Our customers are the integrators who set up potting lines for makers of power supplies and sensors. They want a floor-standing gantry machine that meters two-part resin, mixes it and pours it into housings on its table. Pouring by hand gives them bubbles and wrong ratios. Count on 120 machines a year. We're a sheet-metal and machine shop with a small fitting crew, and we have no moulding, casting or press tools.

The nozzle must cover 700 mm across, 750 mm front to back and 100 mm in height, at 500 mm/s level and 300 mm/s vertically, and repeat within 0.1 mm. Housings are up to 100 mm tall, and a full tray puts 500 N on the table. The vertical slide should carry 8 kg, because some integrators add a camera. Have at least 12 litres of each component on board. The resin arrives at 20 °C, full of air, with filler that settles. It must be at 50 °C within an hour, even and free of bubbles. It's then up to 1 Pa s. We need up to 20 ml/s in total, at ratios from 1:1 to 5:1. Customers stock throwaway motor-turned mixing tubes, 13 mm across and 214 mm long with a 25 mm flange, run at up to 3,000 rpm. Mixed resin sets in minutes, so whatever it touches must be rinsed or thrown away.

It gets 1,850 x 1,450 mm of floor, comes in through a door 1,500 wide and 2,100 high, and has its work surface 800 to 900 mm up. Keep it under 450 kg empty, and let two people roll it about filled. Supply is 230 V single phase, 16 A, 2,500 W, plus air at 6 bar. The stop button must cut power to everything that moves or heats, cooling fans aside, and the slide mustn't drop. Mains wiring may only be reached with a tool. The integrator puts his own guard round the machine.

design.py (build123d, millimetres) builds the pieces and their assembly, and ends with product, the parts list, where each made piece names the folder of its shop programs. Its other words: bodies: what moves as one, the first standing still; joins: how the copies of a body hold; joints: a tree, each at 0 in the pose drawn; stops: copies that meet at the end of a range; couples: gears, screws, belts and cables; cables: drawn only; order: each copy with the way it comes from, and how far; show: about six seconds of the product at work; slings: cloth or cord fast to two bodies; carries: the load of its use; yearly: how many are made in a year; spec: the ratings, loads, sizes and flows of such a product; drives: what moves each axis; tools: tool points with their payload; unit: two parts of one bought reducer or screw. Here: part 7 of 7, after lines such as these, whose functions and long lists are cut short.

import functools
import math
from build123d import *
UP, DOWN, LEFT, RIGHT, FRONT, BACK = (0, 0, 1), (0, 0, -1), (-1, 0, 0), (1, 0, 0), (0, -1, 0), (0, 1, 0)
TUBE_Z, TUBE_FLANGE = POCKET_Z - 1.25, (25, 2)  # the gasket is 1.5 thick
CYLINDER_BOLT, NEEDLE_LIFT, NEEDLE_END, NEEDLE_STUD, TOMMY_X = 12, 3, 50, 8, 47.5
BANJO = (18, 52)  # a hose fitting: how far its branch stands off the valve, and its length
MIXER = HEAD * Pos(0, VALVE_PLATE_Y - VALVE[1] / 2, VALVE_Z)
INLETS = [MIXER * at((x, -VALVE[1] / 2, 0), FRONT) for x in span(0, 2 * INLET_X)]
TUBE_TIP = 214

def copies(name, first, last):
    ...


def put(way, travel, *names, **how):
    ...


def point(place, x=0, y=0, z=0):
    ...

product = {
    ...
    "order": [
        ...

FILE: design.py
        {"group": "tank b", "steps": [
            put(UP, 30, "Tank bottom-2"), put(DOWN, 30, "Tank outlet-2"), put((-0.269, 0.0, -0.963), 30, "Earth stud-7"), put(UP, 90, "Tank shell-2"),
            put(DOWN, 30, "Tank foot ring-2"), put(UP, 30, "Tank flange-2"), put(DOWN, 30, *copies("Clevis", 7, 12)), put((0.966, 0.259, 0.0), 30, "Swing bolt-7"),
            put((0.259, 0.966, 0.0), 30, "Swing bolt-8"), put((-0.707, 0.707, 0.0), 30, "Swing bolt-9"), put((-0.966, -0.259, 0.0), 30, "Swing bolt-10"),
            put((-0.259, -0.966, 0.0), 30, "Swing bolt-11"), put((0.707, -0.707, 0.0), 30, "Swing bolt-12"), put((0.259, -0.966, 0.0), 26, "Swing pin-7"),
            put((0.966, -0.259, 0.0), 26, "Swing pin-8"), put((0.707, 0.707, 0.0), 26, "Swing pin-9"), put((-0.259, 0.966, 0.0), 26, "Swing pin-10"),
            put((-0.966, 0.259, 0.0), 26, "Swing pin-11"), put((-0.707, -0.707, 0.0), 26, "Swing pin-12"), put((0.966, 0.259, 0.0), 14, "Swing clip-7"),
            put((0.259, 0.966, 0.0), 14, "Swing clip-8"), put((-0.707, 0.707, 0.0), 14, "Swing clip-9"), put((-0.966, -0.259, 0.0), 14, "Swing clip-10"),
            put((-0.259, -0.966, 0.0), 14, "Swing clip-11"), put((0.707, -0.707, 0.0), 14, "Swing clip-12"), put(DOWN, 380, "Tank collar-2"),
            put(UP, 30, "Heater mat-2", in_place="wound"),
            put((-0.269, 0.0, -0.963), 14, "Earth lock washer-14"), put((-0.269, 0.0, -0.963), 14, "Earth lug-14"), put((-0.269, 0.0, -0.963), 14, "Nut M4-10"),
            put(DOWN, 30, "Bottom valve-2", "Bottom valve lever-2"),
        ]},
        put(UP, 450, "@tank b"), put(DOWN, 16, *copies("Cap screw M8x12", 1, 8), path=[(0, 0, -150), (400, 0, 0)]), put(UP, 30, *copies("Lid O ring", 1, 2)),
        {"group": "lid a", "steps": [
            put(UP, 30, "Tank lid-1"),
            {"group": "hub a", "steps": [
                put(UP, 30, "Stirrer hub-1"), put(UP, 30, "Shaft seal-1"), put(DOWN, 30, "Hub O ring-1"), put(UP, 30, "Stirrer bearing outer ring-1", "Stirrer bearing inner ring-1"),
                put(UP, 30, "Stirrer bearing outer ring-3", "Stirrer bearing inner ring-3"),
            ]},
            put(UP, 30, "@hub a"), put(DOWN, 10, *copies("Bonded seal M5", 1, 4)), put(DOWN, 20, *copies("Stainless screw M5x16", 1, 4)),
            put(UP, 30, "Refill valve-1", "Refill actuator-1", "Refill caps-1"), put(UP, 30, "Vent valve-1", "Vent valve lever-1"), put(UP, 30, "Gauge-1"),
            put(UP, 30, "Sight glass-1"), put(UP, 30, "Relief valve-1"), put(DOWN, 10, "Bonded seal M10-1"), put(DOWN, 30, "Level switch-1"),
            {"group": "stirrer shaft a", "steps": [
                put(UP, 30, "Stirrer shaft-1"), put(RIGHT, 30, "Paddle-1"), put(LEFT, 30, "Paddle-2"),
            ]},
            put(DOWN, 70, "@stirrer shaft a"), put(UP, 30, "Stirrer sleeve-1"), put(BACK, 32, "Spring pin-1"), put(UP, 30, *copies("Stirrer post", 1, 4)),
            put(DOWN, 10, *copies("Bonded seal M6", 1, 4)), put(DOWN, 24, *copies("Stainless screw M6x20", 1, 4)), put(UP, 40, "Stirrer motor-1", "Stirrer output-1"),
            put(UP, 94, *copies("Cap screw M6x90", 1, 4)), put(LEFT, 10, "Set screw M5x6-1"),
        ]},
        put(UP, 400, "@lid a"),
        {"group": "lid b", "steps": [
            put(UP, 30, "Tank lid-2"),
            {"group": "hub b", "steps": [
                put(UP, 30, "Stirrer hub-2"), put(UP, 30, "Shaft seal-2"), put(DOWN, 30, "Hub O ring-2"), put(UP, 30, "Stirrer bearing outer ring-2", "Stirrer bearing inner ring-2"),
                put(UP, 30, "Stirrer bearing outer ring-4", "Stirrer bearing inner ring-4"),
            ]},
            put(UP, 30, "@hub b"), put(DOWN, 10, *copies("Bonded seal M5", 5, 8)), put(DOWN, 20, *copies("Stainless screw M5x16", 5, 8)),
            put(UP, 30, "Refill valve-2", "Refill actuator-2", "Refill caps-2"), put(UP, 30, "Vent valve-2", "Vent valve lever-2"), put(UP, 30, "Gauge-2"),
            put(UP, 30, "Sight glass-2"), put(UP, 30, "Relief valve-2"), put(DOWN, 10, "Bonded seal M10-2"), put(DOWN, 30, "Level switch-2"),
            {"group": "stirrer shaft b", "steps": [
                put(UP, 30, "Stirrer shaft-2"), put(RIGHT, 30, "Paddle-3"), put(LEFT, 30, "Paddle-4"),
            ]},
            put(DOWN, 70, "@stirrer shaft b"), put(UP, 30, "Stirrer sleeve-2"), put(BACK, 32, "Spring pin-2"), put(UP, 30, *copies("Stirrer post", 5, 8)),
            put(DOWN, 10, *copies("Bonded seal M6", 5, 8)), put(DOWN, 24, *copies("Stainless screw M6x20", 5, 8)), put(UP, 40, "Stirrer motor-2", "Stirrer output-2"),
            put(UP, 94, *copies("Cap screw M6x90", 5, 8)), put(LEFT, 10, "Set screw M5x6-2"),
        ]},
        put(UP, 400, "@lid b"), put(UP, 15, *copies("Eye nut", 1, 12)), put(BACK, 30, "Service cover-1"), put(RIGHT, 30, "Service cover-2"),
        put(BACK, 12, *copies("Button screw M4x8", 71, 76)), put(RIGHT, 12, *copies("Button screw M4x8", 77, 82)), put(BACK, 30, "Motor cover-1"),
        put(BACK, 12, *copies("Button screw M4x8", 83, 86)),
        {"group": "door", "steps": [
            put(UP, 30, "Door-1"), put(BACK, 30, "Earth stud-8"), put(BACK, 14, "Earth lock washer-15"), put(BACK, 14, "Earth lug-15"), put(BACK, 14, "Nut M4-11"),
            put(FRONT, 30, *copies("Pull", 2, 3)), put(RIGHT, 30, "Door pin-1"), put(LEFT, 30, "Door pin-2"), put(UP, 8, *copies("Clinch nut M6", 15, 16)),
        ]},
        put(FRONT, 200, "@door", path=[(0, -14, 14), (0, -200, 0)]), put(DOWN, 16, *copies("Cap screw M6x12", 23, 24)),
    ],
    "show": [
        {"move": {"X": 60, "Y": 320, "stirrer a": 270, "stirrer b": 270}, "seconds": 0.9},
        {"move": {"Z": 90}, "seconds": 0.5},
        {"move": {"needle a": NEEDLE_LIFT, "needle b": NEEDLE_LIFT}, "seconds": 0.2},
        *[{"move": {"X": x, "Y": y, "mixer": 1440 * k, "pump a": 360 * k, "pump b": 180 * k, "stirrer a": 270 * (k + 1), "stirrer b": 270 * (k + 1)}, "seconds": 1}
          for k, (x, y) in enumerate(((520, 320), (520, 720), (60, 720), (60, 320)), 1)],
        {"move": {"needle a": 0, "needle b": 0}, "seconds": 0.2},
        {"move": {"Z": 0}, "seconds": 0.5},
        {"move": {"X": 0, "Y": 0}, "seconds": 0.9},
    ],
    "spec": {
        "grams": 436000,
        "volts": 230,
        "watts": 2500,
        "hot": {"Heater mat-1": 70, "Heater mat-2": 70},
        "flows": [{"of": liquid, "bar": 10, "in": point(inlet, 0, BANJO[1] - 3, BANJO[0]), "out": point(MIXER, z=TUBE_Z - TUBE_TIP + 3), "open": {f"needle {s}": NEEDLE_LIFT}, "shut": {f"needle {s}": 0}, "bore": 1}
                  for s, inlet, liquid in zip("ab", INLETS, ("resin", "hardener"))],
    },
}
